Subject: Manure robot for slatted barns, 300 a year

Hello,

Our dairy customers clean their slatted alleys by hand twice a day, and cows go lame on what stays behind. We want a battery-driven robot that pushes the dung over the floor until it drops through the slots.

The alleys have slots up to 40 mm wide, slats that stand up to 10 mm proud, and kerbs 150 mm high, along which it must clean. It should clear at least 1.5 m in a pass, with about 35 kg of slurry ahead of it, at 3 to 5 m/min so that cows can step aside. It must fit a 1,700 mm parking bay, passages 2,000 mm wide and gates that hang 700 mm up. Our slats allow 550 kg.

Dried manure can stop it dead with 1,200 N across its front, and a corner can catch in a turn with 1,000 N. Neither may bend anything. We need 6 hours of driving per charge, and electrics to IP65, because the barn is wet, full of ammonia and hosed down.

It backs onto our existing 24 V, 25 A dock, whose two contacts are 316 mm apart and 56 mm above the floor. The floors already hold 134.2 kHz transponders for finding the way. The stop control must follow IEC 60947-5-1. One fitter with a small hoist must be able to change the batteries on the farm.

We build barn equipment in steel, with our own cutting, folding, welding and machining. No single tool may cost more than €1,000, so moulds and press dies are out. Parts and labour should stay under €7,000 a robot.

Please send us a proposal.

Regards,
Product manager, barn equipment

---

**1. What the floor asks**

- Normal push: 35 kg of slurry drags with at most about its weight, 340 N. Lip friction and rolling add roughly 300 N, so 650 N in all.
- Jam: 1,200 N on the blade, at floor level in the worst case.
- Caught wing: 1,000 N at the tip.
- Tyres must be over twice the 40 mm slot. I take 90 mm at the rear and 120 mm at the front.

**2. One wheel drives and steers**

Two driven rear wheels with a front castor would steer by speed difference. That needs two sealed drives low in the dung, and the robot slews when one tyre slips. I choose a tricycle: one driven, steered front wheel and two free rear wheels, 682 mm apart lengthwise. The blade goes ahead of the front wheel, so that the driven tyre runs on scraped floor.

**3. The chassis is the ballast**

Grip needs weight, and the slats allow 550 kg. A thin-sheet chassis would need bought ballast. Plates of S355, 10 to 20 mm thick, give the weight and the stiffness together. The robot comes to 455 kg, with an estimated 56% on the front wheel: 0.56 × 455 × 9.81 = 2.5 kN. A push of 1,200 N then needs a friction coefficient of at least 0.48.

Lead-acid batteries follow the same logic. Lithium would save mass that we want and cost more. Two 12 V, 110 Ah blocks weigh 66 kg. Both motors at rated current all the time take (8.6 + 4.7) A × 6 h = 80 Ah.

**4. Drive: motor high, wheel low**

A gearmotor laid behind the wheel would sit in slurry and add up to 360 mm to a 1,499 mm robot, too long for the bay. It stands on the fork instead, with its output 421 mm up, and a 12B-1 chain runs down to the wheel.

- Speed: 3,000 rpm / (280 × 30/12) on a 300 mm wheel is 4.04 m/min.
- Torque: 1,200 N × 0.15 m = 180 N m needed. The motor gives 78 × 2.5 = 195 N m, rated 185 after losses.
- Chain pull: 185 N m / 0.091 m = 2.0 kN.
- The tightest key, in the wheel sprocket, sees 117 MPa.
- The 35 mm shaft runs in two 6207 bearings behind double-lip seals.

The worm holds the robot at rest. A release lever lets it be towed.

**5. Steering round the chain**

The chain runs 100 mm beside the steering axis and swings 190° with the fork. Round a kingpin it would need a curved slot of that length in the deck. A slewing ring with a 280 mm bore lets it pass inside. Turning the tyre on the spot takes about 2.5 kN × 0.8 × 35 mm = 70 N m. A 30 N m gearmotor through a 24:96 gear pair is rated 110 N m at the fork. The jam tilts the ring with 1,200 N × 0.33 m = 396 N m, a couple of 1.2 kN across its 330 mm race.

Travel is ±95°, with posts that stop the fork at 100°. The drive's leads come down the steering axis and wind in a two-turn spiral on the fork.

**6. A blade that floats without digging in**

The blade hangs on two arms with a pivot 95 mm up. A jam at the floor then adds 1,200 × 95/370 = 308 N to the lips and takes about 0.5 kN off the drive wheel, so the full push needs a friction coefficient of 0.59. A pivot at deck height, 303 mm, would add 983 N and take off 1.5 kN.

The lip can drop 10 mm and rise 21 mm. Two springs of 379 N, acting 165 mm above the pivot, carry 125 of the blade's estimated 190 N m. About 175 N stays on the natural rubber lips. Shoes of 450 HB steel run 4 mm clear, with ramps that rise to 18 mm. Slots let the lips down 12 mm as they wear.

**7. Wings for the kerb**

A fixed blade wide enough to reach the kerb would jam on every steering error. Each end gets a 10 mm stainless wing that folds 45° inward. Its spring gives 156 N × 52/240 = 34 N at the tip, and a magnet on its rod tells the controller how far it has folded. The linkage lies behind the web, out of the dung.

**8. Hood and electrics**

A moulded hood breaks the tool limit, so it is 2 mm stainless sheet, folded and welded. The 700 mm gate leaves room to put the sealed control box high at the tail, where its top is 544 mm up. The lid opens 80°. Its nose then leans over the rear half of the batteries, 1.7 m up, so the hoist's jib comes in from the side, below it.

**Making, at 300 a year**

- S355 plates: laser-cut with tabs and slots at 0.4 mm play, MAG-welded and powder-coated. The slewing ring's seat is milled after welding.
- 304 sheet: laser-cut, folded and TIG-welded. Pans have 1 mm relief at their corners.
- Shafts, pins, hubs and washers: turned from bar.
- Steering gears: C45, hobbed. Sprocket teeth are milled. Pinion and sprockets are induction-hardened.
- Bushes, caps and guides: acetal, turned. Cable combs are cut from plate.
- Lips and gaskets: cut from rubber sheet, the small ones with simple dies.
- Window: polycarbonate, milled.
- Circuit boards: made and assembled on FR4.

Bought: gearmotors, slewing ring, chain, bearings, seals, wheels, batteries, lifting straps, switchgear, sensors, gas springs, enclosure and keyed plugs.

**Assembly**

1. Weld and coat the chassis, and pin in the blade arms with their springs.
2. Fit the rear axle and wheels.
3. Build the fork on the bench and lower it through the deck. Its farthest corner is 163 mm from the axis, and the bore's radius is 166 mm.
4. Fit the steering motor, encoder, switches and cable mast.
5. Fit the dock contacts, antenna, wired control box and batteries, each in its lifting strap.
6. Bolt on the finished blade, then its front panel.
7. Lower the hood, fasten it and plug in the stop button.

For service, five screws free each skirt side, which uncovers a rear wheel and a hatch to the fork's screws. Shims under the gearmotor take up chain slack.

**Check**

- Length 1,700 mm: met, 1,499 from stop button to open wing tips, and 1,511 while a wing folds.
- Passage 2,000 mm: met, 1,783 over open wings.
- Gate 700 mm: met, 600.
- Mass 550 kg: met by calculation, 455; to be weighed.
- Cleared width 1.5 m: met, about 1,750 with wings open and 1,570 on the main lip alone.
- Speed: met, 4.04 m/min.
- Slurry push: the motor has enough torque, 650 N × 0.15 m = 98 N m of its rated 185; grip on wet slats is to be tested.
- 1,200 N jam: the web sees 88 N m / 3,000 mm³ = 29 MPa and the arms under 20 MPa, where 304 yields at about 210 and S355 at 355. Welds are to be proof-loaded.
- 1,000 N on a wing: 218 N m / 1,467 mm³ = 149 MPa in its plate, at most 195 MPa in the web, where 304 yields at about 210, and about 57 MPa in an arm. Lever, pins and welds are to be proof-loaded. The web's 195 MPa is for a catch level with its foot. One at the wing's lower edge could bring up to 243 MPa, past yield, so the foot must be made thicker before release.
- Six hours: to be tested, also cold and aged. The motors take 80 Ah at most and the electronics up to 12 Ah more, of 110 Ah nominal.
- Slots: met, tyres 90 and 120 mm wide.
- Steps of 10 mm: to be tested. The ramps on the wings' outer lips rise 12 mm and the shoes' reach 18 mm, but a slat that stands proud only between the shoes meets the bare rubber lip. If it catches there, a middle shoe must be added.
- Kerb: the wing touches it between 14 and 102 mm up. It yields 43 mm before the blade's top plate can touch, so steering must stay within that; to be tested.
- IP65: met by box, motors, sensors and switchgear; missed at the terminal studs, which rely on grease-filled boots, and at the bare dock contacts. Before release the switchgear's studs must go into an IP65 box, and the battery posts under sealed covers that leave the blocks' vents free; room and cost have to be worked out. The dock contacts can only charge if they are bare: will you exempt them?
- Ammonia: open. It attacks polycarbonate, of which the window and the control box are made. The window must change to a clear plastic that stands it, such as acrylic, and the box to glass-fibre polyester.
- Dock: met, contacts 316 mm apart, ending 56 mm up, with a 50 A relay and a 30 A fuse for its 25 A.
- Transponders: the antenna hangs 45 mm above the floor; reading is to be tested.
- Stop control: two positively opening contacts; the certificate is to be obtained.
- Battery change: to be tried. The 33 kg blocks have no handles and stand 15 mm apart, too close for a hand, so each keeps a strap rated 50 kg round it in the tray. The strap is polypropylene, which stands both acid and ammonia. It runs lengthwise under the block between two strips of rubber mat, and the tray leaves 3 mm for it at each end. At 50 mm wide it lets the block lean 14° before it tips, where 30 mm would allow 9°. Hot-melt glue keeps it on the block's ends, with its eyes 35 mm above the top; the glue carries no load. Once the leads above the batteries are moved aside and the clamp is off, a two-leg sling that comes with the robot hooks into the strap's eyes. The way up is then free for each block, with the lid open and a hoist whose jib reaches in from the side, under 1.6 m. With legs of 300 mm the hook is about 1.1 m up when the block clears the skirt.
- Tools under €1,000: served by cutting and folding; the rubber dies are not costed.
- €7,000: not costed. Lead-acid batteries, plate as ballast, one traction drive and the folded hood serve it.

Known trade-offs: the lips must be lowered by hand, and the hood only sheds splashes. A hoof on the blade is not a trade-off but an open load: the top plate and arms must be worked out for a cow's weight, then tested. The model still lacks the IP65 box for the switchgear's studs, the sealed covers over the battery posts and the web's thicker foot, and its window and control box are still polycarbonate.

design.py (build123d, millimetres) builds the pieces and their assembly, and ends with product, the parts list, where each made piece names the folder of its shop programs. Its other words: bodies: what moves as one, the first standing still; joins: how the copies of a body hold; joints: a tree, each at 0 in the pose drawn; stops: copies that meet at the end of a range; loops: pins that close a linkage; couples: gears, screws, belts and cables; rolls: how it runs on the floor; springs: their two ends; cables: drawn only; order: each copy with the way it comes from, and how far; show: about six seconds of the product at work; along: threaded on before the wire is fixed; yearly: how many are made in a year; spec: the ratings, loads, sizes and flows of such a product; drives: what moves each axis. Part 1 of 5:

FILE: design.py
"""Slatted-floor manure scraper: a battery tricycle with a steered drive wheel, a floating blade and two sprung wings.

x runs forward from the tail of the lid, y to the robot's left, z up from the floor.
"""

import math
from functools import cache

from build123d import *


# Lid
BODY_HALF = 360
LID_EDGE = [(0, 550), (120, 573), (930, 573), (1125, 471), (1260, 307)]  # x, z of the shoulders' outer edge
SHOULDER, CROWN, RIM = 110, 27, 48
SKIN, LID_BEND = 2, 4
RELIEF = 1  # at each end of a pan's bends
WINDOW_W, WINDOW_L, WINDOW_R, WINDOW_AT = 170, 150, 15, 112
PANE_T, PANE_LAP, PANE_SEAL, PANE_SHIM = 4, 26, 2, (7, 13, 1.5)  # the shim rings stop the gasket at 25%
PANE_STUDS = [(u, v) for u in (-89, 89) for v in (-80, 0, 80)] + [(0, -99), (0, 99)]
LID_SCREW_AT = (115, -25)  # along the upper nose, and under its edge
LID_HINGE, LID_HINGE_Y, LID_OPEN = (8, 508), 305, 80
LID_END_T, LUG_T, HINGE_RAIL_T, HINGE_RAIL_W = 3, 3, 3, 20
HINGE_SCREW_Z, HINGE_SCREW_Y = 526, (-25, 25)
STRUT_FOOT, STRUT_HEAD, STRUT_Y, STRUT_LUG_Y = (130, 430), (480, 535), 328, 340

# Skirt
SKIRT_HALF, SKIRT_TAIL, SKIRT_NOSE = 353, 14, 1214  # 5 inside the lid's rim
SKIRT_TAIL_Z, SKIRT_NOSE_Z = 162, 153
SKIRT_DROP, TAIL_TOP, TAIL_RETURN = 10, 538, 26  # under the rim
WHEEL_WAY = (24, 268)  # the tail's returns are cut back to this x under this z, so that the rear wheels come off
TAIL_SCREW, SILL_SCREWS = (31, 280), [(515, 180), (1105, 200)]  # x, z of the screws in each side
TOP_SCREW, SKIRT_BOSS_D = (65, 529), 18  # the lid's rim covers this screw
LID_BOSS, BOSS_SPIGOT = (26, 10, 4.9), (10, 7)  # a cone that leads the rim on: foot, top and height
BUTTON_AT, BUTTON_D = (288, 450), 54
BUTTON_HOLE = 22.3  # IEC 60947-5-1
STOP_CASE, STOP_SOCKET_Y = (50, 60, 44), (16, -8)  # the sealed case behind the button
BRACKET_T = 5
REAR_HOOD_BOLTS, REAR_HOOD_Y, FRONT_HOOD_BOLT = (-45, 45), 325, (1110, 290)

# Chassis
PLATE, WALL = 15, 10
SIDE_Y, RAIL_Y = 330, 190  # inner faces
SILL = [(440, 110), (460, 90), (790, 90), (860, 55), (1140, 55), (1200, 95)]
TAIL_X, ARCH_X, BULKHEAD_X, NOSE_X = 75, 440, 715, 1190  # rear faces of the cross walls
FLOOR_Z, FLOOR_T, DECK_Z, DECK_T, RAIL_TOP = 90, 20, 303, 12, 390
FLOOR_TOP, DECK_TOP = FLOOR_Z + FLOOR_T, DECK_Z + DECK_T
DECK_REAR, DECK_HALF, DECK_BORE = 590, 338, 332
DRAIN_D, DRAINS = 20, [(115, 165), (680, 300)]  # let wash water out of the battery tub
TAB_L, TAB_H, TAB_PLAY = 50, 9, 0.4  # plug-welded tabs
SIDE_TABS, RAIL_TABS, WALL_TAB_Y, TAIL_TAB_Y = (660, 940), (150, 370), 265, 110
HATCH, HATCH_AT = (350, 118, 25), (915, 221)  # behind the bolt-on side, a hand's way to the fork's screws and the blade's springs
LIFTING_EYES = [(1030, side * 215) for side in (1, -1)]  # for the front slings and a tow rope
EAR_AT, EAR_D, EAR_HOLE, RAIL_UPSTAND = (320, 420), 60, 25, 8  # for the rear slings' shackles, well behind the centre of mass

# Rear wheels
AXLE_X, REAR_D, REAR_W, TRACK = 218, 380, 90, 520
AXLE_Z = REAR_D / 2
AXLE_D, JOURNAL_D, AXLE_HALF, AXLE_WASHER_T = 35, 25, 319, 6
HUB_BEARINGS = (226, 276)  # inner faces of the two 6205
HUB_FROM, HUB_TO, HUB_D, HUB_FLANGE = 214, 299, 70, (250, 262)
WHEEL_PCD, WHEEL_DISC = 100, 6
KEEPER_T, KEEPER_BITE, KEEPER_SCREWS = 6, 5, [(-28, -22), (-28, 22)]  # axle holder as DIN 15058

# Steering
STEER_X, STEER_RANGE, STEER_STOP = 900, 95, 100
RING_BORE, RING_RACE, RING_D, RING_H, RING_STEP = 280, 330, 380, 32, 3
INNER_PCD, OUTER_PCD, RING_BOLTS, DOWEL_D = 304, 357, 6, 10
RING_SEAT, RING_PLAY, STEER_PILOT, PILOT_PLAY = 2, 0.2, 50, 0.1  # the deck's recess and the crown's spigot centre the two rings
RING_Z = DECK_TOP - RING_SEAT
CROWN_Z = RING_Z + RING_STEP + RING_H - RING_SEAT
CROWN_TOP = CROWN_Z + PLATE
LUG_HALF, LUG_REACH, POST_D, POST_R = 15, 215, 25, 212
POST_ANGLE = STEER_STOP + math.degrees(math.asin((LUG_HALF + POST_D / 2) / POST_R))
MODULE, GEAR_TEETH, PINION_TEETH, SENSOR_TEETH, BACKLASH = 4, 96, 24, 20, 0.2
GEAR_W, GEAR_BORE, PINION_W, PINION_Z, PINION_HUB, SENSOR_W, SENSOR_HUB = 20, 280, 24, 359, 23, 12, 24
PINION_X = STEER_X - MODULE * (GEAR_TEETH + PINION_TEETH) / 2
STEER_FLANGE = 54  # square of the gearbox's four M8
ENCODER_ANGLE, ENCODER_Z, ENCODER_PCD = -135, 355, 26
ENCODER_R = MODULE * (GEAR_TEETH + SENSOR_TEETH) / 2
SWITCH_R, SWITCH_Z, ANGLE_T = 240, 355, 4
FOOT_HOLES = (-14, 14)  # the two screws of every small bracket
SWITCH_FOOT, ENCODER_FOOT = 24, 54

# Drive
DRIVE_D, DRIVE_W, DRIVE_HUB, SHAFT_D, COLLAR_D = 300, 120, 100, 35, 42
DRIVE_Z = DRIVE_D / 2
CHEEK_Y, CHEEK_T, CHEEK_HALF, CHEEK_NECK, CHEEK_BOTTOM, CHEEK_BORE = 68, 12, 112, 100, 34, 88
CHEEK_OUT = CHEEK_Y + CHEEK_T
CHEEK_TAB_X, CHEEK_TAB_L = 92, 16
HOUSING_PCD, HOUSING_FLANGE, HOUSING_FROM, HOUSING_TO, BEARING_Y, SEAL_Y = 106, 8, 56, 93, 69, 58
BEARING_6205, BEARING_6207 = (25, 52, 15), (35, 72, 17)  # ISO 15
SEAT_GRIP = 0.02  # the ring that turns under the load is the tight one: N7 in the rear hubs, m5 on the drive shaft
END_FLOAT = 0.5  # each 6207 slides so far in its H7 seat before the shoulder stops it, for the width of the welded fork
CAP_CORD, CAP_GROOVE, CAP_ROOT = 2, (-4.6, -2), 3.2  # the caps' O-rings are squeezed 20%
BEARING_OUT = BEARING_Y + BEARING_6207[2]
CHAIN_PITCH, ROLLER_D, TOOTH_W, LINK_H, CHAIN_W = 19.05, 12.07, 11, 16.1, (11.7, 22.2)  # ISO 606 12B-1: 23 MPa in its joints
SMALL_TEETH, LARGE_TEETH, CHAIN_LINKS, CHAIN_CENTRES, SPROCKET_OUT = 12, 30, 50, 270.7, 106
TOOTH_RELIEF = (2.5, 9.5)  # ISO 606: off each side at the tip, and how far down the tooth
HUB_OUT, MOTOR_SHOULDER = 131, 56  # the far ends of the two sprockets' hubs
GEARBOX_Z, GEARBOX_Y, GEARBOX_FEET = DRIVE_Z + CHAIN_CENTRES, 12, (132, 68)
GEARBOX_SOLE, SHIM_T, SHIMS = (156, 92, 12), 1, 2  # shims under the gearmotor set the chain's slack
WASHER_T, COUNTERSINK, END_THREAD = 7, 17.9, 20
CASE_Y, CASE_T, GUARD_Y, CASE_SEAL, CASE_SQUEEZE = 119.5, 3, 115, 4, 0.8
CASE_OUTLINE = [(105, 42), (105, 175), (77, 312)]  # half the inside of the grease-filled case
GUARD_OUTLINE = [(74, 300), (48, 492)]  # the guard's foot slides in a lip seal on the case's mouth as the chain is shimmed
CASE_DRAIN_Z = 51
CASE_POSTS, GUARD_POSTS, NIPPLE_Z = [(-88, 60), (88, 60), (0, 270)], [(-30, 474), (30, 474)], 457
CROWN_GAP = (154, 118, 6)  # the guard's way through the crown: width, far edge and corners
DOME_BORE, DOME_D, DOME_H, DOME_END = 64, 70, 23, 3  # over the wheel sprocket's hub
SCRAPER_Z, SCRAPER_SCREW_Z = (255, 301), 280
KEYS = {35: (10, 8, 5, 3.3), 25: (8, 7, 4, 3.3), 20: (6, 6, 3.5, 2.8)}  # DIN 6885: width, height, depth in shaft and hub
WHEEL_KEY_L, LARGE_KEY_L, SMALL_KEY_L, PINION_KEY_L = 70, 40, 40, 36  # 59, 117, 65 and 40 MPa in the hubs at rated torque

# Blade
BLADE_T, BLADE_TOP, BLADE_FRONT, BLADE_HALF, BLADE_EDGE_Z = 5, 135, 1383, 848, 108
BLADE_WAIST, BLADE_END_X, BLADE_CORNER = (1230, 360), 1165, 45
BLADE_UNDER = BLADE_TOP - BLADE_T
WEB_X, WEB_HALF, WEB_Z, WEB_HEEL = 1260, 773, 35, 1205
LIP_T, LIP_HALF, LIP_H, LIP_BOLT_Z, LIP_PITCH, LIP_BOLTS, LIP_WEAR = 10, 785, 84, 60, 150, 11, 12
LIP_X = WEB_X + BLADE_T
STRIP_H = 30
SHOE_X, SHOE_T, SHOE_GAP, SHOE_RAMP, SHOE_BOLTS = (1286, 1374), 12, 4, (15, 14), [(1302, 104), (1340, 104)]  # ramp: angle and rise
RIB_T, RIB_Y, RIB_Z = 8, (370, 680, 760), 88  # the second carries the shoe, and the third stops the folded wing
FLOAT_AT, FLOAT_STOP = (900, 95), (1120, 175)  # a low pivot, so that the push does not dig the blade in
FLOAT = (-1.6, 3.2)  # at the lip, 10 under a level floor and 21 over it
HORN_AT, LIFT_Y = (1075, 260), 294  # the hole in each arm's lug that its relief spring pulls on
HOOK_HOLE, HOOK_LUG_D, HOOK_LUG_T, HOOK_LUG_W = 10, 20, 5, 25
LIFT_WIRE, LIFT_D, LIFT_COILS, LIFT_FREE, LIFT_FITTED = 4.5, 30, 24, 160, 202  # inside the hooks; 380 N each leave 175 N on the lips
EYE_BOLT = (10, 18, 12, 110)  # DIN 444 LB: thread and bore, eye, its width, and the length from its middle
HOOK_X = HORN_AT[0] - HOOK_HOLE / 2  # the hooks bear on the rear of the lug's hole and on the front of the eye's
EYE_X = HOOK_X - LIFT_FITTED - EYE_BOLT[0] / 2
ANCHOR_X, ANCHOR_W, ANCHOR_TAB_L = 815, 40, 24  # both of the eye bolt's nuts stand in the hatch
ARM_Y, PIVOT_D, ARM_BUSH_D = 312, 20, 25
PIN_SPIGOT, PIN_OUT, PIN_THREAD = 18, SIDE_Y - ARM_Y + 0.5, 15
FOOT_X, FOOT_L, FOOT_Y, FOOT_T, ARM_BOLTS = 1288, 96, 260, 12, (56, 50)
PAD_TOP = BLADE_TOP + PLATE
PANEL_T, PANEL_FOOT, PANEL_TOP, PANEL_BACK = 3, (1363, 138), (1288, 283), 1232
PANEL_SCREWS, PANEL_PAD_W, PANEL_PAD_T = (1294, 1338), 22, 10

# Wings
WING_AT, WING_OPEN, WING_SWING = (1245, 788), 25, 45
WING_LEGS = [(168, 0), (73, -15), (40, -65)]  # length and direction of each straight
WING_T, WING_BEND, WING_BACK, WING_Z, TIP_R = 10, 15, 17, (14, 102), 8
WING_PIN_D, WING_BUSH_D, WING_TUBE_D, WING_TUBE_Z = 16, 22, 40, (42, 127)
PIN_SLOT, PIN_STUD = (3, 2.5), (10, 14, 7.7, 2.5)  # the stud's thread and length, and its relief's
WING_BOLTS, WING_LIP, WING_LIP_T, WING_STRIP_T = (45, 125), (16.5, 149.5), 8, 3
TIP_BOLTS, TIP_LIP, TIP_RAMP = (19, 47), (1.5, 65), (33, 12)  # the lip on the second straight leads with a ramp
WING_MID = sum(WING_Z) / 2
LEVER, LEVER_T, LEVER_ANGLE = 55, 8, 180 + WING_SWING / 2  # it points aft, so that the linkage lies behind the web
STOP_R, STOP_ANGLE, STOP_D = 50, 246, 20
ROD_Z, ROD_D, ROD_SLANT, ROD_END = 113, 12, 4, 700  # places on the rod count inward from the clevis pin
CLEVIS_L, CLEVIS_SLOT, CLEVIS_GRIP = 60, 40, 14  # DIN 71752 G10x40
GUIDE_AT, GUIDE_D, GUIDE_PLAY, BUSH_FLANGE = 469, 16, 0.4, 2  # the rod rocks half a degree in its one short guide
SPRING_WIRE, SPRING_D, SPRING_COILS, SPRING_FREE, SPRING_FITTED = 3, 24, 26, 218, 165
SPRING_AT = GUIDE_AT + BUSH_FLANGE
ROD_MAGNET, MAGNET_SLEEVE_L = (16, 24, 5), 5.5  # the nuts are jammed on the longer sleeve
SENSOR_AT, SENSOR, SENSOR_LUGS = (1244, 142), (22, 90, 20), (-30, 30)  # under the front panel, it reads the rod's magnet through the plate

# Supply and controls
PEG_AT, PEG_D, PEG_Z = (40, 158), 40, 56
BLOCK_Z, BLOCK_H, BLOCK_X, BLOCK_HALF, BLOCK_RECESS = 140, 60, 20, 185, 10
BLOCK_BOLTS = [(side * 120, z) for side in (1, -1) for z in (15, 45)]  # y, and z over the block's underside
PEG_SHANK = 24  # right through the block: the drive's 1.2 kN on one tip is 77 MPa in it, and 11 in the acetal
CHARGE_GLAND = (95, 265)  # y, z in the tail wall
BATTERY, BATTERY_AT, BATTERY_POSTS = (330, 175, 200), (410, 95, 115), (135, 50, 12)
TRAY_T, TRAY_SCREWS, MAT_T, CLAMP_T, TIE_ROD_L = 1.5, (-120, 120), 4, 4, 240
STRAP_W, STRAP_T, STRAP_EYE, STRAP_RISE = 50, 2, 60, 35  # its eyes stand over the block's ends, under the charge relay's leads
MAT_W, MAT_Y = 59, (-56, 56)  # two strips under each block leave the strap its way
SHELF_T, SHELF_X, SHELF_HALF, SHELF_SCREWS, SHELF_LIP = 3, (26, 240), 340, (46, 218), 32
MUDGUARD_Y, MUDGUARD_W, MUDGUARD_KNEE, MUDGUARD_SCREWS, MUDGUARD_BOLT_Z = 276, 140, 325, (-40, 40), 412
SHELF_TOP = RAIL_TOP + SHELF_T
BOX_X, BOX, BOX_WALL, BOX_LID_H = 133, (190, 360, 107), 4, 24
MOUNTS, MOUNT_H, BOX_POSTS, PLATE_BOSSES = (130, 300), 20, (172, 342), (60, 300)
BOX_Z = SHELF_TOP + MOUNT_H
CARRIER, CARRIER_T, CARRIER_Z, STANDOFF_H, BOARD_T = (150, 320), 3, BOX_Z + 12, 12, 1.6
BOARD_Z = CARRIER_Z + STANDOFF_H
SOCKET_X, CLOSE_SOCKET_X, SOCKET_Z = (70, 112, 154, 196), (106, 136, 166, 196), (468, 502)
# Thread in the wall, flange, coupling thread and its pitch, reach. No plug goes onto a socket of another kind
PLUGS = {"Power": (20, 28, 20, 1.5, 60), "Drive": (20, 30, 23, 1, 60), "Steering": (20, 26, 17, 1, 60), "Logic": (20, 31, 25, 1.5, 60),
         "Signal": (16, 19, 12, 1, 41)}
SIGNAL_PLUG = PLUGS["Signal"]
CONTROLLER, CONTROLLER_Y = (140, 110), -85
DRIVER, DRIVER_X, DRIVER_Y = (66, 110), (-37, 37), 85
BOARD_MARGIN, READER_HOLES = 5, (-45, 45)
ANTENNA_X, ANTENNA_Z, ANTENNA_H, ANTENNA_PCD, ANTENNA_GLAND = 310, 45, 22, 96, (175, -70)
FUSE_AT, ISOLATOR_AT, CONTACTOR_AT, RELAY_AT = (560, 220), (582, 296), (503, 292), (152, CHARGE_GLAND[0])
FUSE_HOLES, ISOLATOR_HOLES = [(-38, 0), (38, 0)], [(-26, -22), (26, 22)]
CONTACTOR_HOLES, RELAY_HOLES = [(0, -31), (0, 31)], [(0, -33), (0, 33)]
WAKE_FUSE_AT, WAKE_FUSE_HOLES = (138, 0), [(0, -30), (0, 30)]  # beside the relay, where the wake-up core is tapped
MINUS_AT, MINUS_HOLES = (112, 265), [(-60, 0), (60, 0)]
MOTOR_GLAND = (488, 222)
MAST_ANGLE, MAST_R, MAST_TOP, MAST_W, MAST_T, MAST_FOOT, LID_SWITCH_R = 135, 325, 558, 60, 8, 44, 280  # its arm clears the tray's clamp with eight shims
GRIP_Z, GRIP_H, GRIP_LEADS = 515, 18, ((10, 8), (-10, 5))  # each lead's place and diameter in the two clamps
COIL_FROM, COIL_PITCH, COIL_TURNS = 64, 15, 2  # the drive's leads wind and unwind in a spiral on the fork
COIL_TRAY_R, COIL_GRIP_R, COIL_ANGLE, COIL_SCREWS = 105, 130, 195, [(-12, -12), (12, 12)]
MUDGUARD_FOOT = ARCH_X + PLATE + 9
DISPLAY_FOOT_X, STAND_FOOT, DISPLAY_DEPTH, DISPLAY_SCREWS = 1135, 30, 30, (24, 60)
DISPLAY, DISPLAY_AT, STAND_REACH = (60, 130, 20), 50, 22  # low in the window, 145 from the steering axis and outside the leads' spiral
COMBS = [(520, -274), (640, -274), (960, -274), (1180, -115)]
COMB_H, COMB_SCREW, LANES, LANE_PITCH, LEAD_D, LEAD_SQUEEZE = 22, 50, 7, 12, 5, 0.4

# Where the plugs stand on the boards
PLUG_X = (-48, -22, 18, 52)
CONTROLLER_PLUGS = {"supply": (PLUG_X[0], 46), "stop loop": (PLUG_X[2], 46), "charge relay": (PLUG_X[3], 46),
                    "steering driver": (DRIVER_X[0], 31), "reader": (0, 31), "drive driver": (DRIVER_X[1], 31),
                    "drive encoder": (PLUG_X[3], -45), "steering encoder": (PLUG_X[2], -45), "left wing": (PLUG_X[0], -45),
                    "left limit": (PLUG_X[3], -32), "right limit": (PLUG_X[2], -32), "display": (PLUG_X[1], -32), "right wing": (PLUG_X[0], -32)}
DRIVER_PLUGS = {"supply": (-15, 45), "motor": (15, 45), "signal": (0, -47)}
POWER_POLES = 7.2

PITCH = {3: 0.5, 4: 0.7, 5: 0.8, 6: 1, 8: 1.25, 10: 1.5, 12: 1.75, 16: 2}
CLEAR = {3: 3.4, 4: 4.5, 5: 5.5, 6: 6.6, 8: 9, 10: 11, 12: 13.5}
WASHERS = {5: (5.3, 10, 1), 6: (6.4, 12, 1.6), 8: (8.4, 16, 1.6), 12: (13, 24, 2.5)}  # ISO 7089
FLATS = {5: 8, 6: 10, 8: 13, 10: 16, 12: 18, 16: 24}
SIDES = (1, -1)
UP, DOWN, FORE, AFT, LEFT, RIGHT = (0, 0, 0), (180, 0, 0), (0, 90, 0), (0, -90, 0), (-90, 0, 0), (90, 0, 0)
ACROSS = (90, 90, 0)  # a plate drawn in y and z
BASE = (Align.CENTER, Align.CENTER, Align.MIN)
HANG = (Align.CENTER, Align.CENTER, Align.MAX)


# Shared geometry

def polar(r, angle, centre=(0, 0)):
    return centre[0] + r * math.cos(math.radians(angle)), centre[1] + r * math.sin(math.radians(angle))


def circle_of(pcd, count, start=0, centre=(0, 0)):
    return [polar(pcd / 2, start + 360 * k / count, centre) for k in range(count)]


def corners(size, centre=(0, 0)):
    return [(centre[0] + u * size[0] / 2, centre[1] + v * size[1] / 2) for u in SIDES for v in SIDES]


def shifted(points, by):
    return [(u + by[0], v + by[1]) for u, v in points]


def heading(a, b):
    return math.degrees(math.atan2(b[1] - a[1], b[0] - a[0]))


def outline(*points):
    """A face through the points; a third number rounds that corner."""
    face = Face(Wire.make_polygon([p[:2] for p in points]))
    face = face if face.normal_at().Z > 0 else -face
    for u, v, radius in (p for p in points if len(p) == 3):
        face = face.fillet_2d(radius, [face.vertices().sort_by_distance((u, v, 0))[0]])
    return face


def both_ways(half):
    """A symmetric outline from its half at positive first coordinates."""
    return outline(*half, *((-p[0], *p[1:]) for p in reversed(half)))


def beside(points, gap):
    """The open polyline moved to its left."""
    ways = [(Vector(b) - Vector(a)).normalized() for a, b in zip(points, points[1:])]
    lefts = [Vector(-w.Y, w.X) for w in (ways[0], *ways, ways[-1])]
    moved = [Vector(p) + (m + n) * (gap / (1 + m.dot(n))) for p, m, n in zip(points, lefts, lefts[1:])]
    return [(p.X, p.Y) for p in moved]


def folded(points, t, radius):
    """The section of a folded sheet, which lies to the left of the points."""
    far, near = beside(points, t), list(points)
    for k, (a, b, c) in enumerate(zip(points, points[1:], points[2:]), 1):
        turns_left = math.sin(math.radians(heading(b, c) - heading(a, b))) > 0
        near[k], far[k] = (*near[k], radius + t * turns_left), (*far[k], radius + t * (not turns_left))
    return outline(*near, *reversed(far))


def flange(a, b, t, leg, angle=90):
    """A wall folded up, at a radius of t, from the edge a-b of a sheet that lies on z = 0 to its left. leg: its outline, along the edge and from the bend."""
    edge = Plane((*a, 2 * t), x_dir=Vector(b) - Vector(a), z_dir=(0, 0, 1))
    with BuildPart() as wall:
        with BuildSketch(Plane.XZ):
            with Locations((0, -2 * t)):
                Rectangle(math.dist(a, b), t, align=Align.MIN)
        revolve(axis=Axis.X, revolution_arc=-angle)
        extrude(Rot(-angle, 0, 0) * Pos(0, 0, -2 * t) * outline(*((s, -h) for s, h in leg)), amount=t)
    return edge.location * wall.part


def pan(points, t, height, open_edge=None):
    """A folded pan with closed corners, through points that run anticlockwise round its inside."""
    base = beside([points[-1], *points, points[0]], t)[1:-1]
    turns = [heading(b, c) - heading(a, b) for a, b, c in zip(points[-1:] + points, points, points[1:] + points[:1])]
    laps = [t * math.tan(math.radians(turn % 360 / 2)) + RELIEF - 0.2 for turn in turns]
    with BuildPart() as sheet:
        extrude(outline(*base), amount=t)
        for k, (a, b) in enumerate(zip(base, base[1:] + base[:1])):
            if k != open_edge:
                a, b = polar(RELIEF, heading(a, b), a), polar(RELIEF, heading(b, a), b)
                length, top = math.dist(a, b), height - 2 * t
                first, last = -laps[k], length + laps[(k + 1) % len(base)]
                add(flange(a, b, t, [(0, 0), (length, 0), (last, t), (last, top), (first, top), (first, t)]))
    return sheet.part


def turned(*points):
    """Half the section of a turned piece, through (diameter, z) corners; a third number chamfers that corner."""
    ring, cut = [Vector(p[0] / 2, p[1]) for p in points], []
    for k, p in enumerate(points):
        neighbours = (ring[k - 1], ring[(k + 1) % len(ring)])
        cut += [ring[k] + (n - ring[k]).normalized() * p[2] for n in neighbours] if len(p) == 3 else [ring[k]]
    return Plane.XZ * outline(*((p.X, p.Y) for p in cut))


def bore(points, d, plane=Plane.XY, depth=None):
    """Holes at the points of a plane: right through, or to a depth under it."""
    with Locations(*(plane.location * Pos(p) for p in points)):
        Cylinder(d / 2, depth or 2000, align=HANG if depth else Align.CENTER, mode=Mode.SUBTRACT)


def tapped(points, d, plane, depth):
    """Blind threads under a plane, each with the run-out of its tap drill."""
    bore(points, d, plane, depth)
    bore(points, d - PITCH[d], plane, depth + 3 * PITCH[d])


def facing(origin, turn):
    return Plane(Location(origin, turn))


def tabs(points, length=TAB_L):
    """Tabs that stand out from an edge at each point."""
    with Locations(*points):
        Rectangle(length, 2 * TAB_H)


def slots(points, width, rotation=0, length=TAB_L):
    with Locations(*points):
        Rectangle(length + TAB_PLAY, width + TAB_PLAY, rotation=rotation, mode=Mode.SUBTRACT)


def gear_outline(teeth):
    """Involute teeth of 20 degrees with the root that a hob leaves, the first one on +x."""
    pitch, depth, alpha, step = MODULE * teeth / 2, 1.25 * MODULE, math.radians(20), 360 / teeth
    base, root, tip, nose = pitch * math.cos(alpha), pitch - depth, pitch + MODULE, 0.2 * MODULE
    involute = lambda a: math.tan(a) - a
    half = lambda r: math.degrees((math.pi * MODULE / 2 - BACKLASH) / (2 * pitch) + involute(alpha) - involute(math.acos(base / r)))
    land = math.pi * MODULE / 4 + BACKLASH / 2 - depth * math.tan(alpha) - nose * (1 - math.sin(alpha)) / math.cos(alpha)
    fillet = []
    for lean in ((math.pi / 2 - alpha) * f for f in (0, 0.3, 0.55, 0.75, 0.9, 1)):
        rolled = (depth - nose) * math.tan(lean)
        u, v = rolled + nose * math.sin(lean), root + nose * (1 - math.cos(lean))
        fillet.append((math.hypot(u, v), step / 2 - math.degrees(math.atan(u / v) + (land - rolled) / pitch)))
    flank = [fillet[-1], *((r, half(r)) for r in (fillet[-1][0] + (tip - fillet[-1][0]) * f for f in (0.1, 0.3, 0.6, 1)))]
    edges = []
    for mid in (step * k for k in range(teeth)):
        edges += [Edge.make_spline([Vector(polar(r, mid + way * a)) for r, a in curve]) for way in SIDES for curve in (fillet, flank)]
        edges.append(Edge.make_three_point_arc(*(polar(tip, mid + f * half(tip)) for f in (-1, 0, 1))))
        edges.append(Edge.make_three_point_arc(*(polar(root, mid + a) for a in (fillet[0][1], step / 2, step - fillet[0][1]))))
    face = Face(Wire(edges))
    return face if face.normal_at().Z > 0 else -face


def pitch_radius(teeth):
    return CHAIN_PITCH / 2 / math.sin(math.pi / teeth)


def sprocket_tip(teeth):
    return round(pitch_radius(teeth) + 0.2 * CHAIN_PITCH, 1)


def sprocket_outline(teeth):
    """ISO 606 teeth: each seat blends into flanks struck from the next rollers; the first seat is on +x."""
    r, tip, step, seat = pitch_radius(teeth), sprocket_tip(teeth), 360 / teeth, 0.51 * ROLLER_D
    flank = CHAIN_PITCH - seat
    land = step - math.degrees(math.acos((r * r + tip * tip - flank * flank) / (2 * r * tip)))
    edges = []
    for mid in (step * k for k in range(teeth)):
        roller, blends = Vector(polar(r, mid)), []
        for way in SIDES:
            other, top = Vector(polar(r, mid + way * step)), Vector(polar(tip, mid + way * land))
            blends.append(roller + (other - roller).normalized() * seat)
            edges.append(Edge.make_three_point_arc(blends[-1], other + (blends[-1] + top - other * 2).normalized() * flank, top))
        edges.append(Edge.make_three_point_arc(blends[0], polar(r - seat, mid), blends[1]))
        edges.append(Edge.make_three_point_arc(*(polar(tip, mid + a) for a in (land, step / 2, step - land))))
    face = Face(Wire(edges))
    return face if face.normal_at().Z > 0 else -face


def hub_keyway(d):
    """The keyway of a hub on z, toward +x."""
    Box(d / 2 + KEYS[d][3], KEYS[d][0], 400, align=(Align.MIN, Align.CENTER, Align.CENTER), mode=Mode.SUBTRACT)


def key_seat(d, z, length):
    """The outline of a key's seat in a shaft on z, toward +x, on the plane of its floor."""
    floor = Plane((d / 2 - KEYS[d][2], 0, z), x_dir=(0, 0, 1), z_dir=(1, 0, 0))
    with BuildSketch() as seat:
        SlotOverall(length, KEYS[d][0])
    return floor * seat.sketch


def steered(angle, r=0, z=0):
    """A frame on a ray from the steering axis, with x pointing outward."""
    return Location((*polar(r, angle, (STEER_X, 0)), z), (0, 0, angle))


def plan(frame, points):
    return [tuple((frame * Pos(p)).position)[:2] for p in points]


def lid_frame(k):
    """Facet k of the lid: x along its edge, z outward."""
    (x, z), end = LID_EDGE[k:k + 2]
    return Location((x, 0, z), (0, -heading((x, z), end), 0))


WINDOW_FRAME = lid_frame(2) * Pos(WINDOW_AT, 0, CROWN)
LID_SCREW = (lid_frame(2) * Pos(LID_SCREW_AT[0], 0, LID_SCREW_AT[1])).position
DISPLAY_FRAME = WINDOW_FRAME * Pos(DISPLAY_AT, 0, -DISPLAY_DEPTH)
SWITCH_FRAMES = [steered(side * STEER_STOP, SWITCH_R, DECK_TOP) for side in SIDES]
ENCODER_FRAME = steered(ENCODER_ANGLE, ENCODER_R, DECK_TOP)
MAST_FRAME = steered(MAST_ANGLE, MAST_R, DECK_TOP)
DISPLAY_FOOT = Pos(DISPLAY_FOOT_X, 0, DECK_TOP)
BRACKET_FEET = [(SWITCH_FRAMES[0], SWITCH_FOOT), (SWITCH_FRAMES[1], SWITCH_FOOT), (ENCODER_FRAME, ENCODER_FOOT), (DISPLAY_FOOT, STAND_FOOT),
                (MAST_FRAME, MAST_FOOT)]
BRACKET_SCREWS = [p for frame, foot in BRACKET_FEET for p in plan(frame, [(foot, y) for y in FOOT_HOLES])]
SWITCHGEAR_SCREWS = shifted(FUSE_HOLES, FUSE_AT) + shifted(ISOLATOR_HOLES, ISOLATOR_AT) + shifted(CONTACTOR_HOLES, CONTACTOR_AT)
FLOOR_SCREWS = shifted(RELAY_HOLES, RELAY_AT) + shifted(WAKE_FUSE_HOLES, WAKE_FUSE_AT)
COMB_SCREWS = [(x, y + side * COMB_SCREW) for x, y in COMBS for side in SIDES]
ANTENNA_SCREWS = circle_of(ANTENNA_PCD, 3, 0, (ANTENNA_X, 0))
MUDGUARD_FEET = [(MUDGUARD_FOOT, side * MUDGUARD_Y + y) for side in SIDES for y in MUDGUARD_SCREWS]
HOOD_BOLTS = [(FRONT_HOOD_BOLT[0], side * FRONT_HOOD_BOLT[1]) for side in SIDES]
HOOD_TAIL_BOLTS = [(STRUT_FOOT[0] + x, side * REAR_HOOD_Y) for side in SIDES for x in REAR_HOOD_BOLTS]
POSTS = [polar(POST_R, side * POST_ANGLE, (STEER_X, 0)) for side in SIDES]
LIP_BOLT_Y = [LIP_PITCH * (k - (LIP_BOLTS - 1) / 2) for k in range(LIP_BOLTS)]
PANEL_PAD_Y = SKIRT_HALF - PANEL_T - PANEL_PAD_W / 2
CONTROLLER_HOLES = corners([size - 2 * BOARD_MARGIN for size in CONTROLLER])
DRIVER_HOLES = corners([size - 2 * BOARD_MARGIN for size in DRIVER])
STANDOFFS = [*shifted(CONTROLLER_HOLES, (0, CONTROLLER_Y)), *(p for x in DRIVER_X for p in shifted(DRIVER_HOLES, (x, DRIVER_Y))),
             *((x, 0) for x in READER_HOLES)]


def rod_frame(side):
    """At the clevis pin, with the rod along y."""
    x, y = polar(LEVER, LEVER_ANGLE, WING_AT)
    return Location((x, side * y, ROD_Z), (0, 0, side * ROD_SLANT))


def wing_frame(side, angle=WING_OPEN):
    return Location((WING_AT[0], side * WING_AT[1], 0), (0, 0, side * angle))


def tip_frame(side):
    """On the inner face of the wing's second straight."""
    return wing_frame(side) * Location((WING_LEGS[0][0] - WING_BACK, side * WING_TUBE_D / 2, 0), (0, 0, side * WING_LEGS[1][1]))


def wing_stop(side):
    x, y = polar(STOP_R, STOP_ANGLE, WING_AT)
    return x, side * y


def swung(point, centre, angle):
    return polar(math.dist(point, centre), heading(centre, point) + angle, centre)


STRUT_SHUT = math.dist(STRUT_FOOT, STRUT_HEAD)
STRUT_STROKE = math.dist(STRUT_FOOT, swung(STRUT_HEAD, LID_HINGE, LID_OPEN)) - STRUT_SHUT


# Chassis: a weldment of plates that are located by tabs. Each plate is drawn in the coordinates of its place.

def make_side_plate():
    with BuildPart() as plate:
        with BuildSketch():
            add(outline(*SILL, (SILL[-1][0], DECK_Z), (ARCH_X, DECK_Z)))
            tabs([(x, DECK_Z) for x in SIDE_TABS])
            with Locations(HATCH_AT):
                RectangleRounded(*HATCH, mode=Mode.SUBTRACT)
        extrude(amount=WALL)
        bore([FLOAT_AT, FLOAT_STOP], PIN_SPIGOT)
        bore(SILL_SCREWS, BOSS_SPIGOT[0] + 0.2)
    return plate.part


def make_skirt_boss():
    """z = 0 bears on the side plate, and the skirt's side is screwed to its top."""
    (spigot, depth), height = BOSS_SPIGOT, SKIRT_HALF - SKIN - SIDE_Y - WALL
    with BuildPart() as boss:
        revolve(turned((6, -depth), (spigot, -depth), (spigot, 0), (SKIRT_BOSS_D, 0), (SKIRT_BOSS_D, height, 1), (6, height)), Axis.Z)
    return boss.part


def make_rear_rail():
    """Its top edge stands up beside the mudguard, shuts the wheel's arch off from the batteries, and carries a lifting ear."""
    front, top, step = ARCH_X + PLATE, RAIL_TOP + RAIL_UPSTAND, SHELF_X[1] + 4
    with BuildPart() as rail:
        with BuildSketch():
            add(outline((TAIL_X, FLOOR_TOP), (front, FLOOR_TOP), (front, DECK_Z), (ARCH_X - 1, DECK_Z), (ARCH_X - 1, DECK_TOP + 2 + RAIL_UPSTAND),
                        (MUDGUARD_KNEE, top), (step, top, 3), (step, RAIL_TOP), (SHELF_X[0] + 4, RAIL_TOP), (SHELF_X[0] + 4, RAIL_TOP - 35),
                        (TAIL_X, RAIL_TOP - 80)))
            tabs([(x, FLOOR_TOP) for x in RAIL_TABS])
            with Locations((EAR_AT[0], RAIL_TOP)):
                SlotCenterToCenter(2 * (EAR_AT[1] - RAIL_TOP), EAR_D, rotation=90)
        extrude(amount=PLATE)
        bore([EAR_AT], EAR_HOLE)
        bore([(AXLE_X, AXLE_Z)], AXLE_D + 0.3)
        bore(shifted(KEEPER_SCREWS, (AXLE_X, AXLE_Z)), 8)
        tapped([(x, 0) for x in SHELF_SCREWS], 8, facing((0, RAIL_TOP, PLATE / 2), LEFT), 16)
    return rail.part


def make_arch_wall():
    with BuildPart() as wall:
        with BuildSketch():
            add(outline((RAIL_Y + PLATE, FLOOR_TOP), (SIDE_Y, FLOOR_TOP), (SIDE_Y, DECK_Z), (RAIL_Y + PLATE, DECK_Z)))
            tabs([(WALL_TAB_Y, FLOOR_TOP), (WALL_TAB_Y, DECK_Z)])
        extrude(amount=PLATE)
    return wall.part


def make_tail_wall():
    with BuildPart() as wall:
        with BuildSketch():
            add(both_ways([(RAIL_Y, FLOOR_TOP), (RAIL_Y, DECK_Z)]))
            tabs([(side * TAIL_TAB_Y, FLOOR_TOP) for side in SIDES])
        extrude(amount=PLATE)
        bore(shifted(BLOCK_BOLTS, (0, BLOCK_Z)), 8)
        bore([(side * CHARGE_GLAND[0], CHARGE_GLAND[1]) for side in SIDES], 16)
    return wall.part


def make_bulkhead():
    with BuildPart() as wall:
        with BuildSketch():
            add(both_ways([(SIDE_Y, FLOOR_TOP), (SIDE_Y, DECK_Z)]))
            tabs([(side * WALL_TAB_Y, z) for side in SIDES for z in (FLOOR_TOP, DECK_Z)])
        extrude(amount=WALL)
    return wall.part


def make_spring_anchor():
    """It hangs from the deck behind the hatch, and holds a relief spring's eye bolt between two nuts."""
    with BuildPart() as anchor:
        with BuildSketch():
            add(both_ways([(ANCHOR_W / 2, HORN_AT[1] - 18, 12), (ANCHOR_W / 2, DECK_Z)]))
            tabs([(0, DECK_Z)], ANCHOR_TAB_L)
        extrude(amount=WALL)
        bore([(0, HORN_AT[1])], CLEAR[10])
    return anchor.part


def make_nose_wall():
    bottom = 260  # the blade's arms swing under it
    with BuildPart() as wall:
        with BuildSketch():
            add(both_ways([(SIDE_Y, bottom), (SIDE_Y, DECK_Z)]))
            tabs([(side * WALL_TAB_Y, DECK_Z) for side in SIDES])
        extrude(amount=WALL)
    return wall.part


def make_floor_plate():
    rail, front = RAIL_Y + PLATE, BULKHEAD_X + WALL
    half = [(TAIL_X, rail), (ARCH_X, rail), (ARCH_X, SIDE_Y), (front, SIDE_Y)]
    with BuildPart() as floor:
        with BuildSketch():
            add(outline(*half, *((x, -y) for x, y in reversed(half))))
            slots([(x, side * (RAIL_Y + PLATE / 2)) for x in RAIL_TABS for side in SIDES], PLATE)
            for x, y, t in ((TAIL_X, TAIL_TAB_Y, PLATE), (ARCH_X, WALL_TAB_Y, PLATE), (BULKHEAD_X, WALL_TAB_Y, WALL)):
                slots([(x + t / 2, side * y) for side in SIDES], t, 90)
        extrude(amount=FLOOR_T)
        bore([*ANTENNA_SCREWS, *FLOOR_SCREWS, *((BATTERY_AT[0] + x, 0) for x in TRAY_SCREWS)], 6)
        bore([(BATTERY_AT[0], 0)], 8)
        bore([ANTENNA_GLAND], 12)
        bore([(x, side * y) for x, y in DRAINS for side in SIDES], DRAIN_D)
    return floor.part


def make_deck():
    half = [(DECK_REAR, RAIL_Y + 5, 8), (ARCH_X, RAIL_Y + 5), (ARCH_X, DECK_HALF), (NOSE_X + WALL, DECK_HALF)]
    with BuildPart() as deck:
        with BuildSketch():
            add(outline(*half, *((p[0], -p[1], *p[2:]) for p in reversed(half))))
            slots([(x, side * (SIDE_Y + WALL / 2)) for x in SIDE_TABS for side in SIDES], WALL)
            for x, t in ((ARCH_X, PLATE), (BULKHEAD_X, WALL), (NOSE_X, WALL)):
                slots([(x + t / 2, side * WALL_TAB_Y) for side in SIDES], t, 90)
            slots([(ANCHOR_X + WALL / 2, side * LIFT_Y) for side in SIDES], WALL, 90, ANCHOR_TAB_L)
        extrude(amount=DECK_T)
        bore([(STEER_X, 0)], DECK_BORE)
        bore([(STEER_X, 0)], RING_D + RING_PLAY, Plane.XY.offset(DECK_T), RING_SEAT)
        bore(circle_of(OUTER_PCD, RING_BOLTS, 30, (STEER_X, 0)), CLEAR[10])
        bore([(PINION_X, 0)], STEER_PILOT)
        bore(corners((STEER_FLANGE, STEER_FLANGE), (PINION_X, 0)), CLEAR[8])
        bore(HOOD_BOLTS, 8)
        bore(POSTS, 10)
        bore(LIFTING_EYES, 12)
        bore(BRACKET_SCREWS + SWITCHGEAR_SCREWS + COMB_SCREWS + MUDGUARD_FEET, 6)
        bore([MOTOR_GLAND], 16)
    return deck.part


# Rear axle

def make_rear_axle():
    shoulder, end = HUB_BEARINGS[0], HUB_BEARINGS[1] + BEARING_6205[2] - 1
    half = [(AXLE_D, shoulder, 1.5), (JOURNAL_D, shoulder), (JOURNAL_D, end, 1), (16, end), (16, AXLE_HALF, 1.5), (0, AXLE_HALF)]
    with BuildPart() as axle:
        revolve(turned(*half, *((p[0], -p[1], *p[2:]) for p in reversed(half))), Axis.Z)
        with Locations(*((-AXLE_D / 2, 0, side * (RAIL_Y - KEEPER_T / 2)) for side in SIDES)):
            Box(2 * KEEPER_BITE, AXLE_D, KEEPER_T + 0.4, mode=Mode.SUBTRACT)
    return axle.part


def make_axle_keeper():
    edge = KEEPER_BITE - AXLE_D / 2 - 0.2
    with BuildPart() as keeper:
        extrude(outline((edge, -35, 2), (edge, 35, 2), (edge - 29, 35, 5), (edge - 29, -35, 5)), amount=KEEPER_T)
        bore(KEEPER_SCREWS, CLEAR[8])
    return keeper.part


def make_rear_hub():
    seat, flange_d = BEARING_6205[1] - SEAT_GRIP, WHEEL_PCD + 24
    inner, outer = HUB_BEARINGS[0] + BEARING_6205[2] - HUB_FROM, HUB_BEARINGS[1] - HUB_FROM
    back, face, end = HUB_FLANGE[0] - HUB_FROM, HUB_FLANGE[1] - HUB_FROM, HUB_TO - HUB_FROM
    with BuildPart() as hub:
        revolve(turned((seat, 0, 1), (HUB_D, 0, 1), (HUB_D, back), (flange_d, back, 1), (flange_d, face, 1), (HUB_D, face), (HUB_D, end, 1),
                       (seat, end, 1), (seat, outer), (46, outer), (46, inner), (seat, inner)), Axis.Z)
        bore(circle_of(WHEEL_PCD, 4, 45), 10)
    return hub.part


def sleeve(outside, inside, length, edge=0.5):
    with BuildPart() as tube:
        revolve(turned((inside, 0), (outside, 0, edge), (outside, length, edge), (inside, length, edge)), Axis.Z)
    return tube.part


def make_hub_spacer():
    return sleeve(32, JOURNAL_D + 0.2, HUB_BEARINGS[1] - HUB_BEARINGS[0] - BEARING_6205[2])


def make_axle_washer():
    return sleeve(32, 16.5, AXLE_WASHER_T)


def cap(seat, spigot, height):
    """A cup whose spigot, under z = 0, is pressed into a bearing's seat; its O-ring seals, and holds it when frost shrinks the acetal."""
    low, high = CAP_GROOVE
    groove = [(seat + 0.1, low), (seat - CAP_ROOT, low), (seat - CAP_ROOT, high), (seat + 0.1, high)]
    with BuildPart() as cup:
        revolve(turned((seat - 8, -spigot), (seat + 0.1, -spigot, 0.7), *groove, (seat + 0.1, 0), (seat + 6, 0), (seat + 6, height, 2), (0, height),
                       (0, height - 3), (seat - 8, height - 3)), Axis.Z)
    return cup.part


def make_hub_cap():
    return cap(BEARING_6205[1], 7, AXLE_HALF - HUB_TO + 6)


# Fork and drive, drawn about the steering axis

def make_fork_crown():
    """Its underside is faced round a spigot that enters the slewing ring's bore."""
    half, far, corner = CROWN_GAP[0] / 2, *CROWN_GAP[1:]
    with BuildPart() as crown:
        with BuildSketch():
            Circle(RING_RACE / 2)
            Rectangle(LUG_REACH, 2 * LUG_HALF, align=(Align.MIN, Align.CENTER))
            slots(corners((2 * CHEEK_TAB_X, 2 * CHEEK_Y + CHEEK_T)), CHEEK_T, length=CHEEK_TAB_L)
            add(both_ways([(half, CHEEK_OUT + 2, 2), (half, far, corner)]), mode=Mode.SUBTRACT)
        extrude(amount=PLATE)
        with BuildSketch():
            Circle(LUG_REACH + LUG_HALF)
            Circle((RING_BORE - RING_PLAY) / 2, mode=Mode.SUBTRACT)
        extrude(amount=RING_SEAT, mode=Mode.SUBTRACT)
        bore(circle_of(INNER_PCD, RING_BOLTS), CLEAR[10])
        bore(circle_of(INNER_PCD, 2, 90), DOWEL_D)
        bore(corners(GEARBOX_FEET, (0, GEARBOX_Y)), 8)
    return crown.part


def make_chain_shim():
    """It slides under one foot of the gearmotor once the screws are slackened."""
    width = GEARBOX_SOLE[0] - GEARBOX_FEET[0]
    with BuildPart() as shim:
        with BuildSketch():
            RectangleRounded(width, GEARBOX_SOLE[1], 2)
            with Locations(*((-width / 2, side * GEARBOX_FEET[1] / 2) for side in SIDES)):
                SlotCenterToCenter(width, CLEAR[8], mode=Mode.SUBTRACT)
        extrude(amount=SHIM_T)
    return shim.part


def make_fork_cheek():
    with BuildPart() as cheek:
        with BuildSketch():
            add(both_ways([(CHEEK_HALF, CHEEK_BOTTOM, 15), (CHEEK_HALF, DECK_Z), (CHEEK_NECK, DECK_TOP), (CHEEK_NECK, CROWN_Z)]))
            tabs([(side * CHEEK_TAB_X, CROWN_Z) for side in SIDES], CHEEK_TAB_L)
        extrude(amount=CHEEK_T)
        bore([(0, DRIVE_Z)], CHEEK_BORE)
        bore(circle_of(HOUSING_PCD, 4, 45, (0, DRIVE_Z)), 8)
        bore(CASE_POSTS, 6)
        tapped([(0, SCRAPER_SCREW_Z)], 6, facing((-CHEEK_HALF, 0, CHEEK_T / 2), AFT), 13)
    return cheek.part


def make_steering_gear():
    with BuildPart() as gear:
        extrude(gear_outline(GEAR_TEETH), amount=GEAR_W)
        bore([(0, 0)], GEAR_BORE)
        bore(circle_of(INNER_PCD, RING_BOLTS), CLEAR[10])
        bore(circle_of(INNER_PCD, 2, 90), DOWEL_D)
    return gear.part


def pinion(teeth, width):
    """Teeth from z = 0, with a gap on +x."""
    with BuildPart() as wheel:
        extrude(Rot(0, 0, 180 / teeth) * gear_outline(teeth), amount=width)
    return wheel.part


def make_steering_pinion():
    with BuildPart() as wheel:
        add(pinion(PINION_TEETH, PINION_W))
        revolve(turned((0, -PINION_HUB), (44, -PINION_HUB, 1), (44, 0), (0, 0)), Axis.Z)
        revolve(turned((0, -PINION_HUB), (21, -PINION_HUB), (20, 0.5 - PINION_HUB), (20, PINION_W), (0, PINION_W)), Axis.Z, mode=Mode.SUBTRACT)
        hub_keyway(20)
    return wheel.part


def make_encoder_pinion():
    width, hub = SENSOR_W, 12
    with BuildPart() as wheel:
        add(pinion(SENSOR_TEETH, width))
        revolve(turned((0, width), (SENSOR_HUB, width), (SENSOR_HUB, width + hub, 1), (0, width + hub)), Axis.Z)
        bore([(0, 0)], 6)
        bore([(0, 0)], 4, facing((SENSOR_HUB / 2, 0, width + hub / 2), FORE), SENSOR_HUB / 2)
    return wheel.part


def make_bearing_housing():
    """z = 0 is the cheek's outer face. Screws in the two tapped holes jack it off, with its bearing."""
    seat, seal, flange_d = BEARING_6207[1], 62, HOUSING_PCD + 18
    start, shoulder, end = HOUSING_FROM - CHEEK_OUT, BEARING_Y - END_FLOAT - CHEEK_OUT, HOUSING_TO - CHEEK_OUT
    with BuildPart() as housing:
        revolve(turned((seal, start, 1), (CHEEK_BORE - 0.05, start, 1), (CHEEK_BORE - 0.05, 0), (flange_d, 0, 0.5), (flange_d, HOUSING_FLANGE, 1),
                       (84, HOUSING_FLANGE), (84, end, 1), (seat, end, 1), (seat, shoulder), (seal, shoulder)), Axis.Z)
        bore(circle_of(HOUSING_PCD, 4, 45), CLEAR[8])
        bore(circle_of(HOUSING_PCD, 2), 8)
    return housing.part


def make_bearing_cap():
    return cap(BEARING_6207[1], HOUSING_TO - BEARING_OUT - END_FLOAT, 6)


LARGE_KEY_Y = (BEARING_OUT + HUB_OUT) / 2

def make_drive_shaft():
    """z points to the robot's left. Both ends stop short of what their washers clamp."""
    right, left, tight, slip = 0.5 - BEARING_OUT, HUB_OUT - 0.5, SHAFT_D + SEAT_GRIP, SHAFT_D - 0.05
    with BuildPart() as shaft:
        revolve(turned((0, right), (tight, right, 1), (tight, -BEARING_Y), (COLLAR_D, -BEARING_Y, 1), (COLLAR_D, -DRIVE_HUB / 2), (tight, -DRIVE_HUB / 2),
                       (tight, BEARING_OUT), (slip, BEARING_OUT + 1), (slip, left, 0.5), (0, left)), Axis.Z)
        extrude(key_seat(SHAFT_D, 0, WHEEL_KEY_L), amount=10, mode=Mode.SUBTRACT)
        extrude(key_seat(SHAFT_D, LARGE_KEY_Y, LARGE_KEY_L), amount=10, mode=Mode.SUBTRACT)
        tapped([(0, 0)], 8, facing((0, 0, left), UP), END_THREAD)
        tapped([(0, 0)], 8, facing((0, 0, right), DOWN), END_THREAD)
    return shaft.part


def make_shaft_sleeve():
    return sleeve(COLLAR_D, SHAFT_D + 0.1, BEARING_Y - DRIVE_HUB / 2, 1)


def end_washer(d):
    with BuildPart() as washer:
        revolve(turned((CLEAR[8], 0), (d, 0), (d, WASHER_T, 1), (COUNTERSINK, WASHER_T), (CLEAR[8], WASHER_T - (COUNTERSINK - CLEAR[8]) / 2)), Axis.Z)
    return washer.part


def make_shaft_washer():
    return end_washer(44)


def make_end_washer():
    return end_washer(34)


def sprocket(teeth, d, hub_d, low, high, edge):
    """Teeth under z = 0, on a hub from low to high. Their sides are relieved, to lead the chain's plates on."""
    (side, depth), tip = TOOTH_RELIEF, sprocket_tip(teeth)
    start, beyond = 2 * (tip - depth), 2 * (tip + depth)
    with BuildPart() as wheel:
        extrude(sprocket_outline(teeth), amount=-TOOTH_W)
        for face, way in ((0, -1), (-TOOTH_W, 1)):
            revolve(turned((start, face), (beyond, face), (beyond, face + 2 * side * way)), Axis.Z, mode=Mode.SUBTRACT)
        revolve(turned((0, low), (hub_d, low, edge), (hub_d, high, edge), (0, high)), Axis.Z)
        revolve(turned((0, low), (d + 1, low), (d, low + 0.5), (d, high), (0, high)), Axis.Z, mode=Mode.SUBTRACT)
        hub_keyway(d)
    return wheel.part


def make_wheel_sprocket():
    return sprocket(LARGE_TEETH, SHAFT_D, 58, BEARING_OUT - SPROCKET_OUT, HUB_OUT - SPROCKET_OUT, 6)


def make_motor_sprocket():
    return sprocket(SMALL_TEETH, 25, 44, MOTOR_SHOULDER - SPROCKET_OUT, 0, 1)


RIM_Y = CHEEK_OUT + CASE_SEAL - CASE_SQUEEZE


def make_chain_case():
    """The face of the case; its rim is welded on all along, so that it holds grease."""
    (x, low), knee, top = CASE_OUTLINE
    with BuildPart() as case:
        extrude(both_ways([(x + CASE_T, low - CASE_T, 5), (knee[0] + CASE_T, knee[1]), (top[0] + CASE_T, top[1])]), amount=CASE_T)
        bore(CASE_POSTS, CLEAR[6])
        bore([(0, DRIVE_Z)], DOME_BORE)
        bore([(0, CASE_DRAIN_Z)], CLEAR[12])
    return case.part


def make_case_rim():
    """One half of the rim; the two are butt-welded under the wheel's sprocket."""
    with BuildPart() as rim:
        extrude(folded([*CASE_OUTLINE[::-1], (0, CASE_OUTLINE[0][1])], SKIN, SKIN), amount=CASE_Y - RIM_Y)
    return rim.part


def make_case_dome():
    with BuildPart() as dome:
        revolve(turned((DOME_BORE, 0), (DOME_D, 0), (DOME_D, DOME_H, 1), (0, DOME_H), (0, DOME_H - DOME_END), (DOME_BORE, DOME_H - DOME_END)), Axis.Z)
    return dome.part


def make_chain_guard():
    (low, foot), (high, top) = GUARD_OUTLINE
    with BuildPart() as guard:
        add(pan([(-low, foot), (low, foot), (high, top), (-high, top)], SKIN, GUARD_Y + SKIN - RIM_Y, open_edge=0))
        bore(GUARD_POSTS, CLEAR[6])
        bore([(0, NIPPLE_Z)], CLEAR[8])
    return guard.part


def make_case_gasket():
    edge = CHEEK_HALF - 1
    with BuildPart() as gasket:
        extrude(both_ways([(edge, CHEEK_BOTTOM + 1, 12), (edge, CASE_OUTLINE[1][1]), (CROWN_GAP[0] / 2, CROWN_Z - 1)]), amount=CASE_SEAL)
        bore([(0, DRIVE_Z)], HOUSING_PCD + 20)
        bore(CASE_POSTS, 12.4)
    return gasket.part


def make_case_spacer():
    return sleeve(12, CLEAR[6], CASE_Y - CHEEK_OUT)


def make_tyre_scraper():
    with BuildPart() as scraper:
        extrude(both_ways([(CHEEK_OUT + 6, SCRAPER_Z[0], 3), (CHEEK_OUT + 6, SCRAPER_Z[1], 3)]), amount=BRACKET_T)
        bore([(side * (CHEEK_Y + CHEEK_T / 2), SCRAPER_SCREW_Z) for side in SIDES], CLEAR[6])
    return scraper.part


def make_stop_post():
    return sleeve(POST_D, CLEAR[10], CROWN_TOP - DECK_TOP, 1)


def bracket(points, t, width, foot, radius=None):
    """A strip folded along the points of x and z, with two holes in the foot that it starts with."""
    with BuildPart() as strip:
        extrude(Plane.XZ * folded(points[::-1], t, radius or t), amount=width / 2, both=True)
        bore([(foot, y) for y in FOOT_HOLES], CLEAR[6], Plane.XY.offset(t), t)
    return strip.part


def make_switch_bracket():
    height = SWITCH_Z - DECK_TOP
    with BuildPart() as angle:
        add(bracket([(SWITCH_FOOT + 12, 0), (0, 0), (0, height + 14)], ANGLE_T, 46, SWITCH_FOOT))
        bore([(0, height)], 12.4, Plane.YZ)
    return angle.part


def make_encoder_bracket():
    height, wall = ENCODER_Z - DECK_TOP, 30
    with BuildPart() as step:
        add(bracket([(ENCODER_FOOT + 12, 0), (wall, 0), (wall, height), (-22, height)], ANGLE_T, 46, ENCODER_FOOT))
        bore([(0, 0)], 14)
        bore(circle_of(ENCODER_PCD, 3, 60), CLEAR[3])
    return step.part


def make_cable_mast():
    height = MAST_TOP - DECK_TOP - MAST_T
    with BuildPart() as mast:
        add(bracket([(MAST_FOOT + 14, 0), (0, 0), (0, height), (-MAST_R - 25, height)], MAST_T, MAST_W, MAST_FOOT, 2 * MAST_T))
        bore([(-MAST_R, 0)], 28)
        bore([(LID_SWITCH_R - MAST_R, 0)], 12.4)
        bore([(0, GRIP_Z - DECK_TOP)], 6, Plane.YZ)
    return mast.part


def make_mast_clamp():
    with BuildPart() as clamp:
        with BuildSketch():
            add(both_ways([(MAST_W / 2 - 3, 0), (MAST_W / 2 - 3, GRIP_H, 2)]))
            for y, d in GRIP_LEADS:
                with Locations((y, 0)):
                    SlotOverall(2 * (d - LEAD_SQUEEZE), d, rotation=90, mode=Mode.SUBTRACT)
        extrude(amount=PLATE)
        bore([(0, 0)], CLEAR[6], facing((0, 0, PLATE / 2), LEFT))
    return clamp.part


def make_coil_tray():
    longer = COIL_GRIP_R + MAST_W / 2 - COIL_TRAY_R
    with BuildPart() as tray:
        with BuildSketch():
            with Locations(polar(longer / 2, COIL_ANGLE)):
                SlotCenterToCenter(longer, 2 * COIL_TRAY_R, rotation=COIL_ANGLE)
        extrude(amount=SKIN)
        bore([*COIL_SCREWS, polar(COIL_GRIP_R, COIL_ANGLE)], CLEAR[6])
    return tray.part


def make_display_stand():
    on_slope = lambda u: (DISPLAY_FOOT.inverse() * DISPLAY_FRAME * Pos(u, 0, -BRACKET_T)).position
    top, knee = on_slope(-STAND_REACH), on_slope(0)
    knee += (knee - top) * (-knee.X / (knee.X - top.X))
    with BuildPart() as stand:
        add(bracket([(STAND_FOOT + 14, 0), (0, 0), (0, knee.Z), (top.X, top.Z)], BRACKET_T, 90, STAND_FOOT))
        bore(corners(DISPLAY_SCREWS), CLEAR[4], Plane(DISPLAY_FOOT.inverse() * DISPLAY_FRAME), BRACKET_T)
    return stand.part


def make_cable_comb():
    with BuildPart() as comb:
        with BuildSketch():
            add(both_ways([(COMB_SCREW + 9, 0), (COMB_SCREW + 9, COMB_H, 2)]))
            with GridLocations(LANE_PITCH, 0, LANES, 1):
                SlotOverall(2 * (LEAD_D - LEAD_SQUEEZE), LEAD_D, rotation=90, mode=Mode.SUBTRACT)
        extrude(amount=PLATE)
        bore([(side * COMB_SCREW, 0) for side in SIDES], CLEAR[6], facing((0, 0, PLATE / 2), LEFT))
    return comb.part


# Blade

def make_blade_top():
    back = BLADE_FRONT - BLADE_T
    half = [BLADE_WAIST, (BLADE_END_X, BLADE_HALF, BLADE_CORNER), (BLADE_FRONT + 1, BLADE_HALF)]
    with BuildPart() as top:
        extrude(Plane.XZ * folded([(BLADE_END_X, BLADE_UNDER), (back, BLADE_UNDER), (back, BLADE_EDGE_Z)], BLADE_T, BLADE_T), amount=BLADE_HALF + 1, both=True)
        extrude(outline(*half, *((p[0], -p[1], *p[2:]) for p in reversed(half))), amount=2 * BLADE_TOP, mode=Mode.INTERSECT)
        fillet(top.edges().filter_by(Axis.X).group_by(Axis.Z)[0], TIP_R)
        for side in SIDES:
            bore([(WING_AT[0], side * WING_AT[1])], WING_PIN_D + 0.2)
            bore([wing_stop(side)], STOP_D + 0.2)
            bore([(x, side * PANEL_PAD_Y) for x in PANEL_SCREWS], CLEAR[8])
            bore(corners(ARM_BOLTS, (FOOT_X, side * FOOT_Y)), CLEAR[12])
            bore([(SENSOR_AT[0], side * SENSOR_AT[1] + y) for y in SENSOR_LUGS], 5)
    return top.part
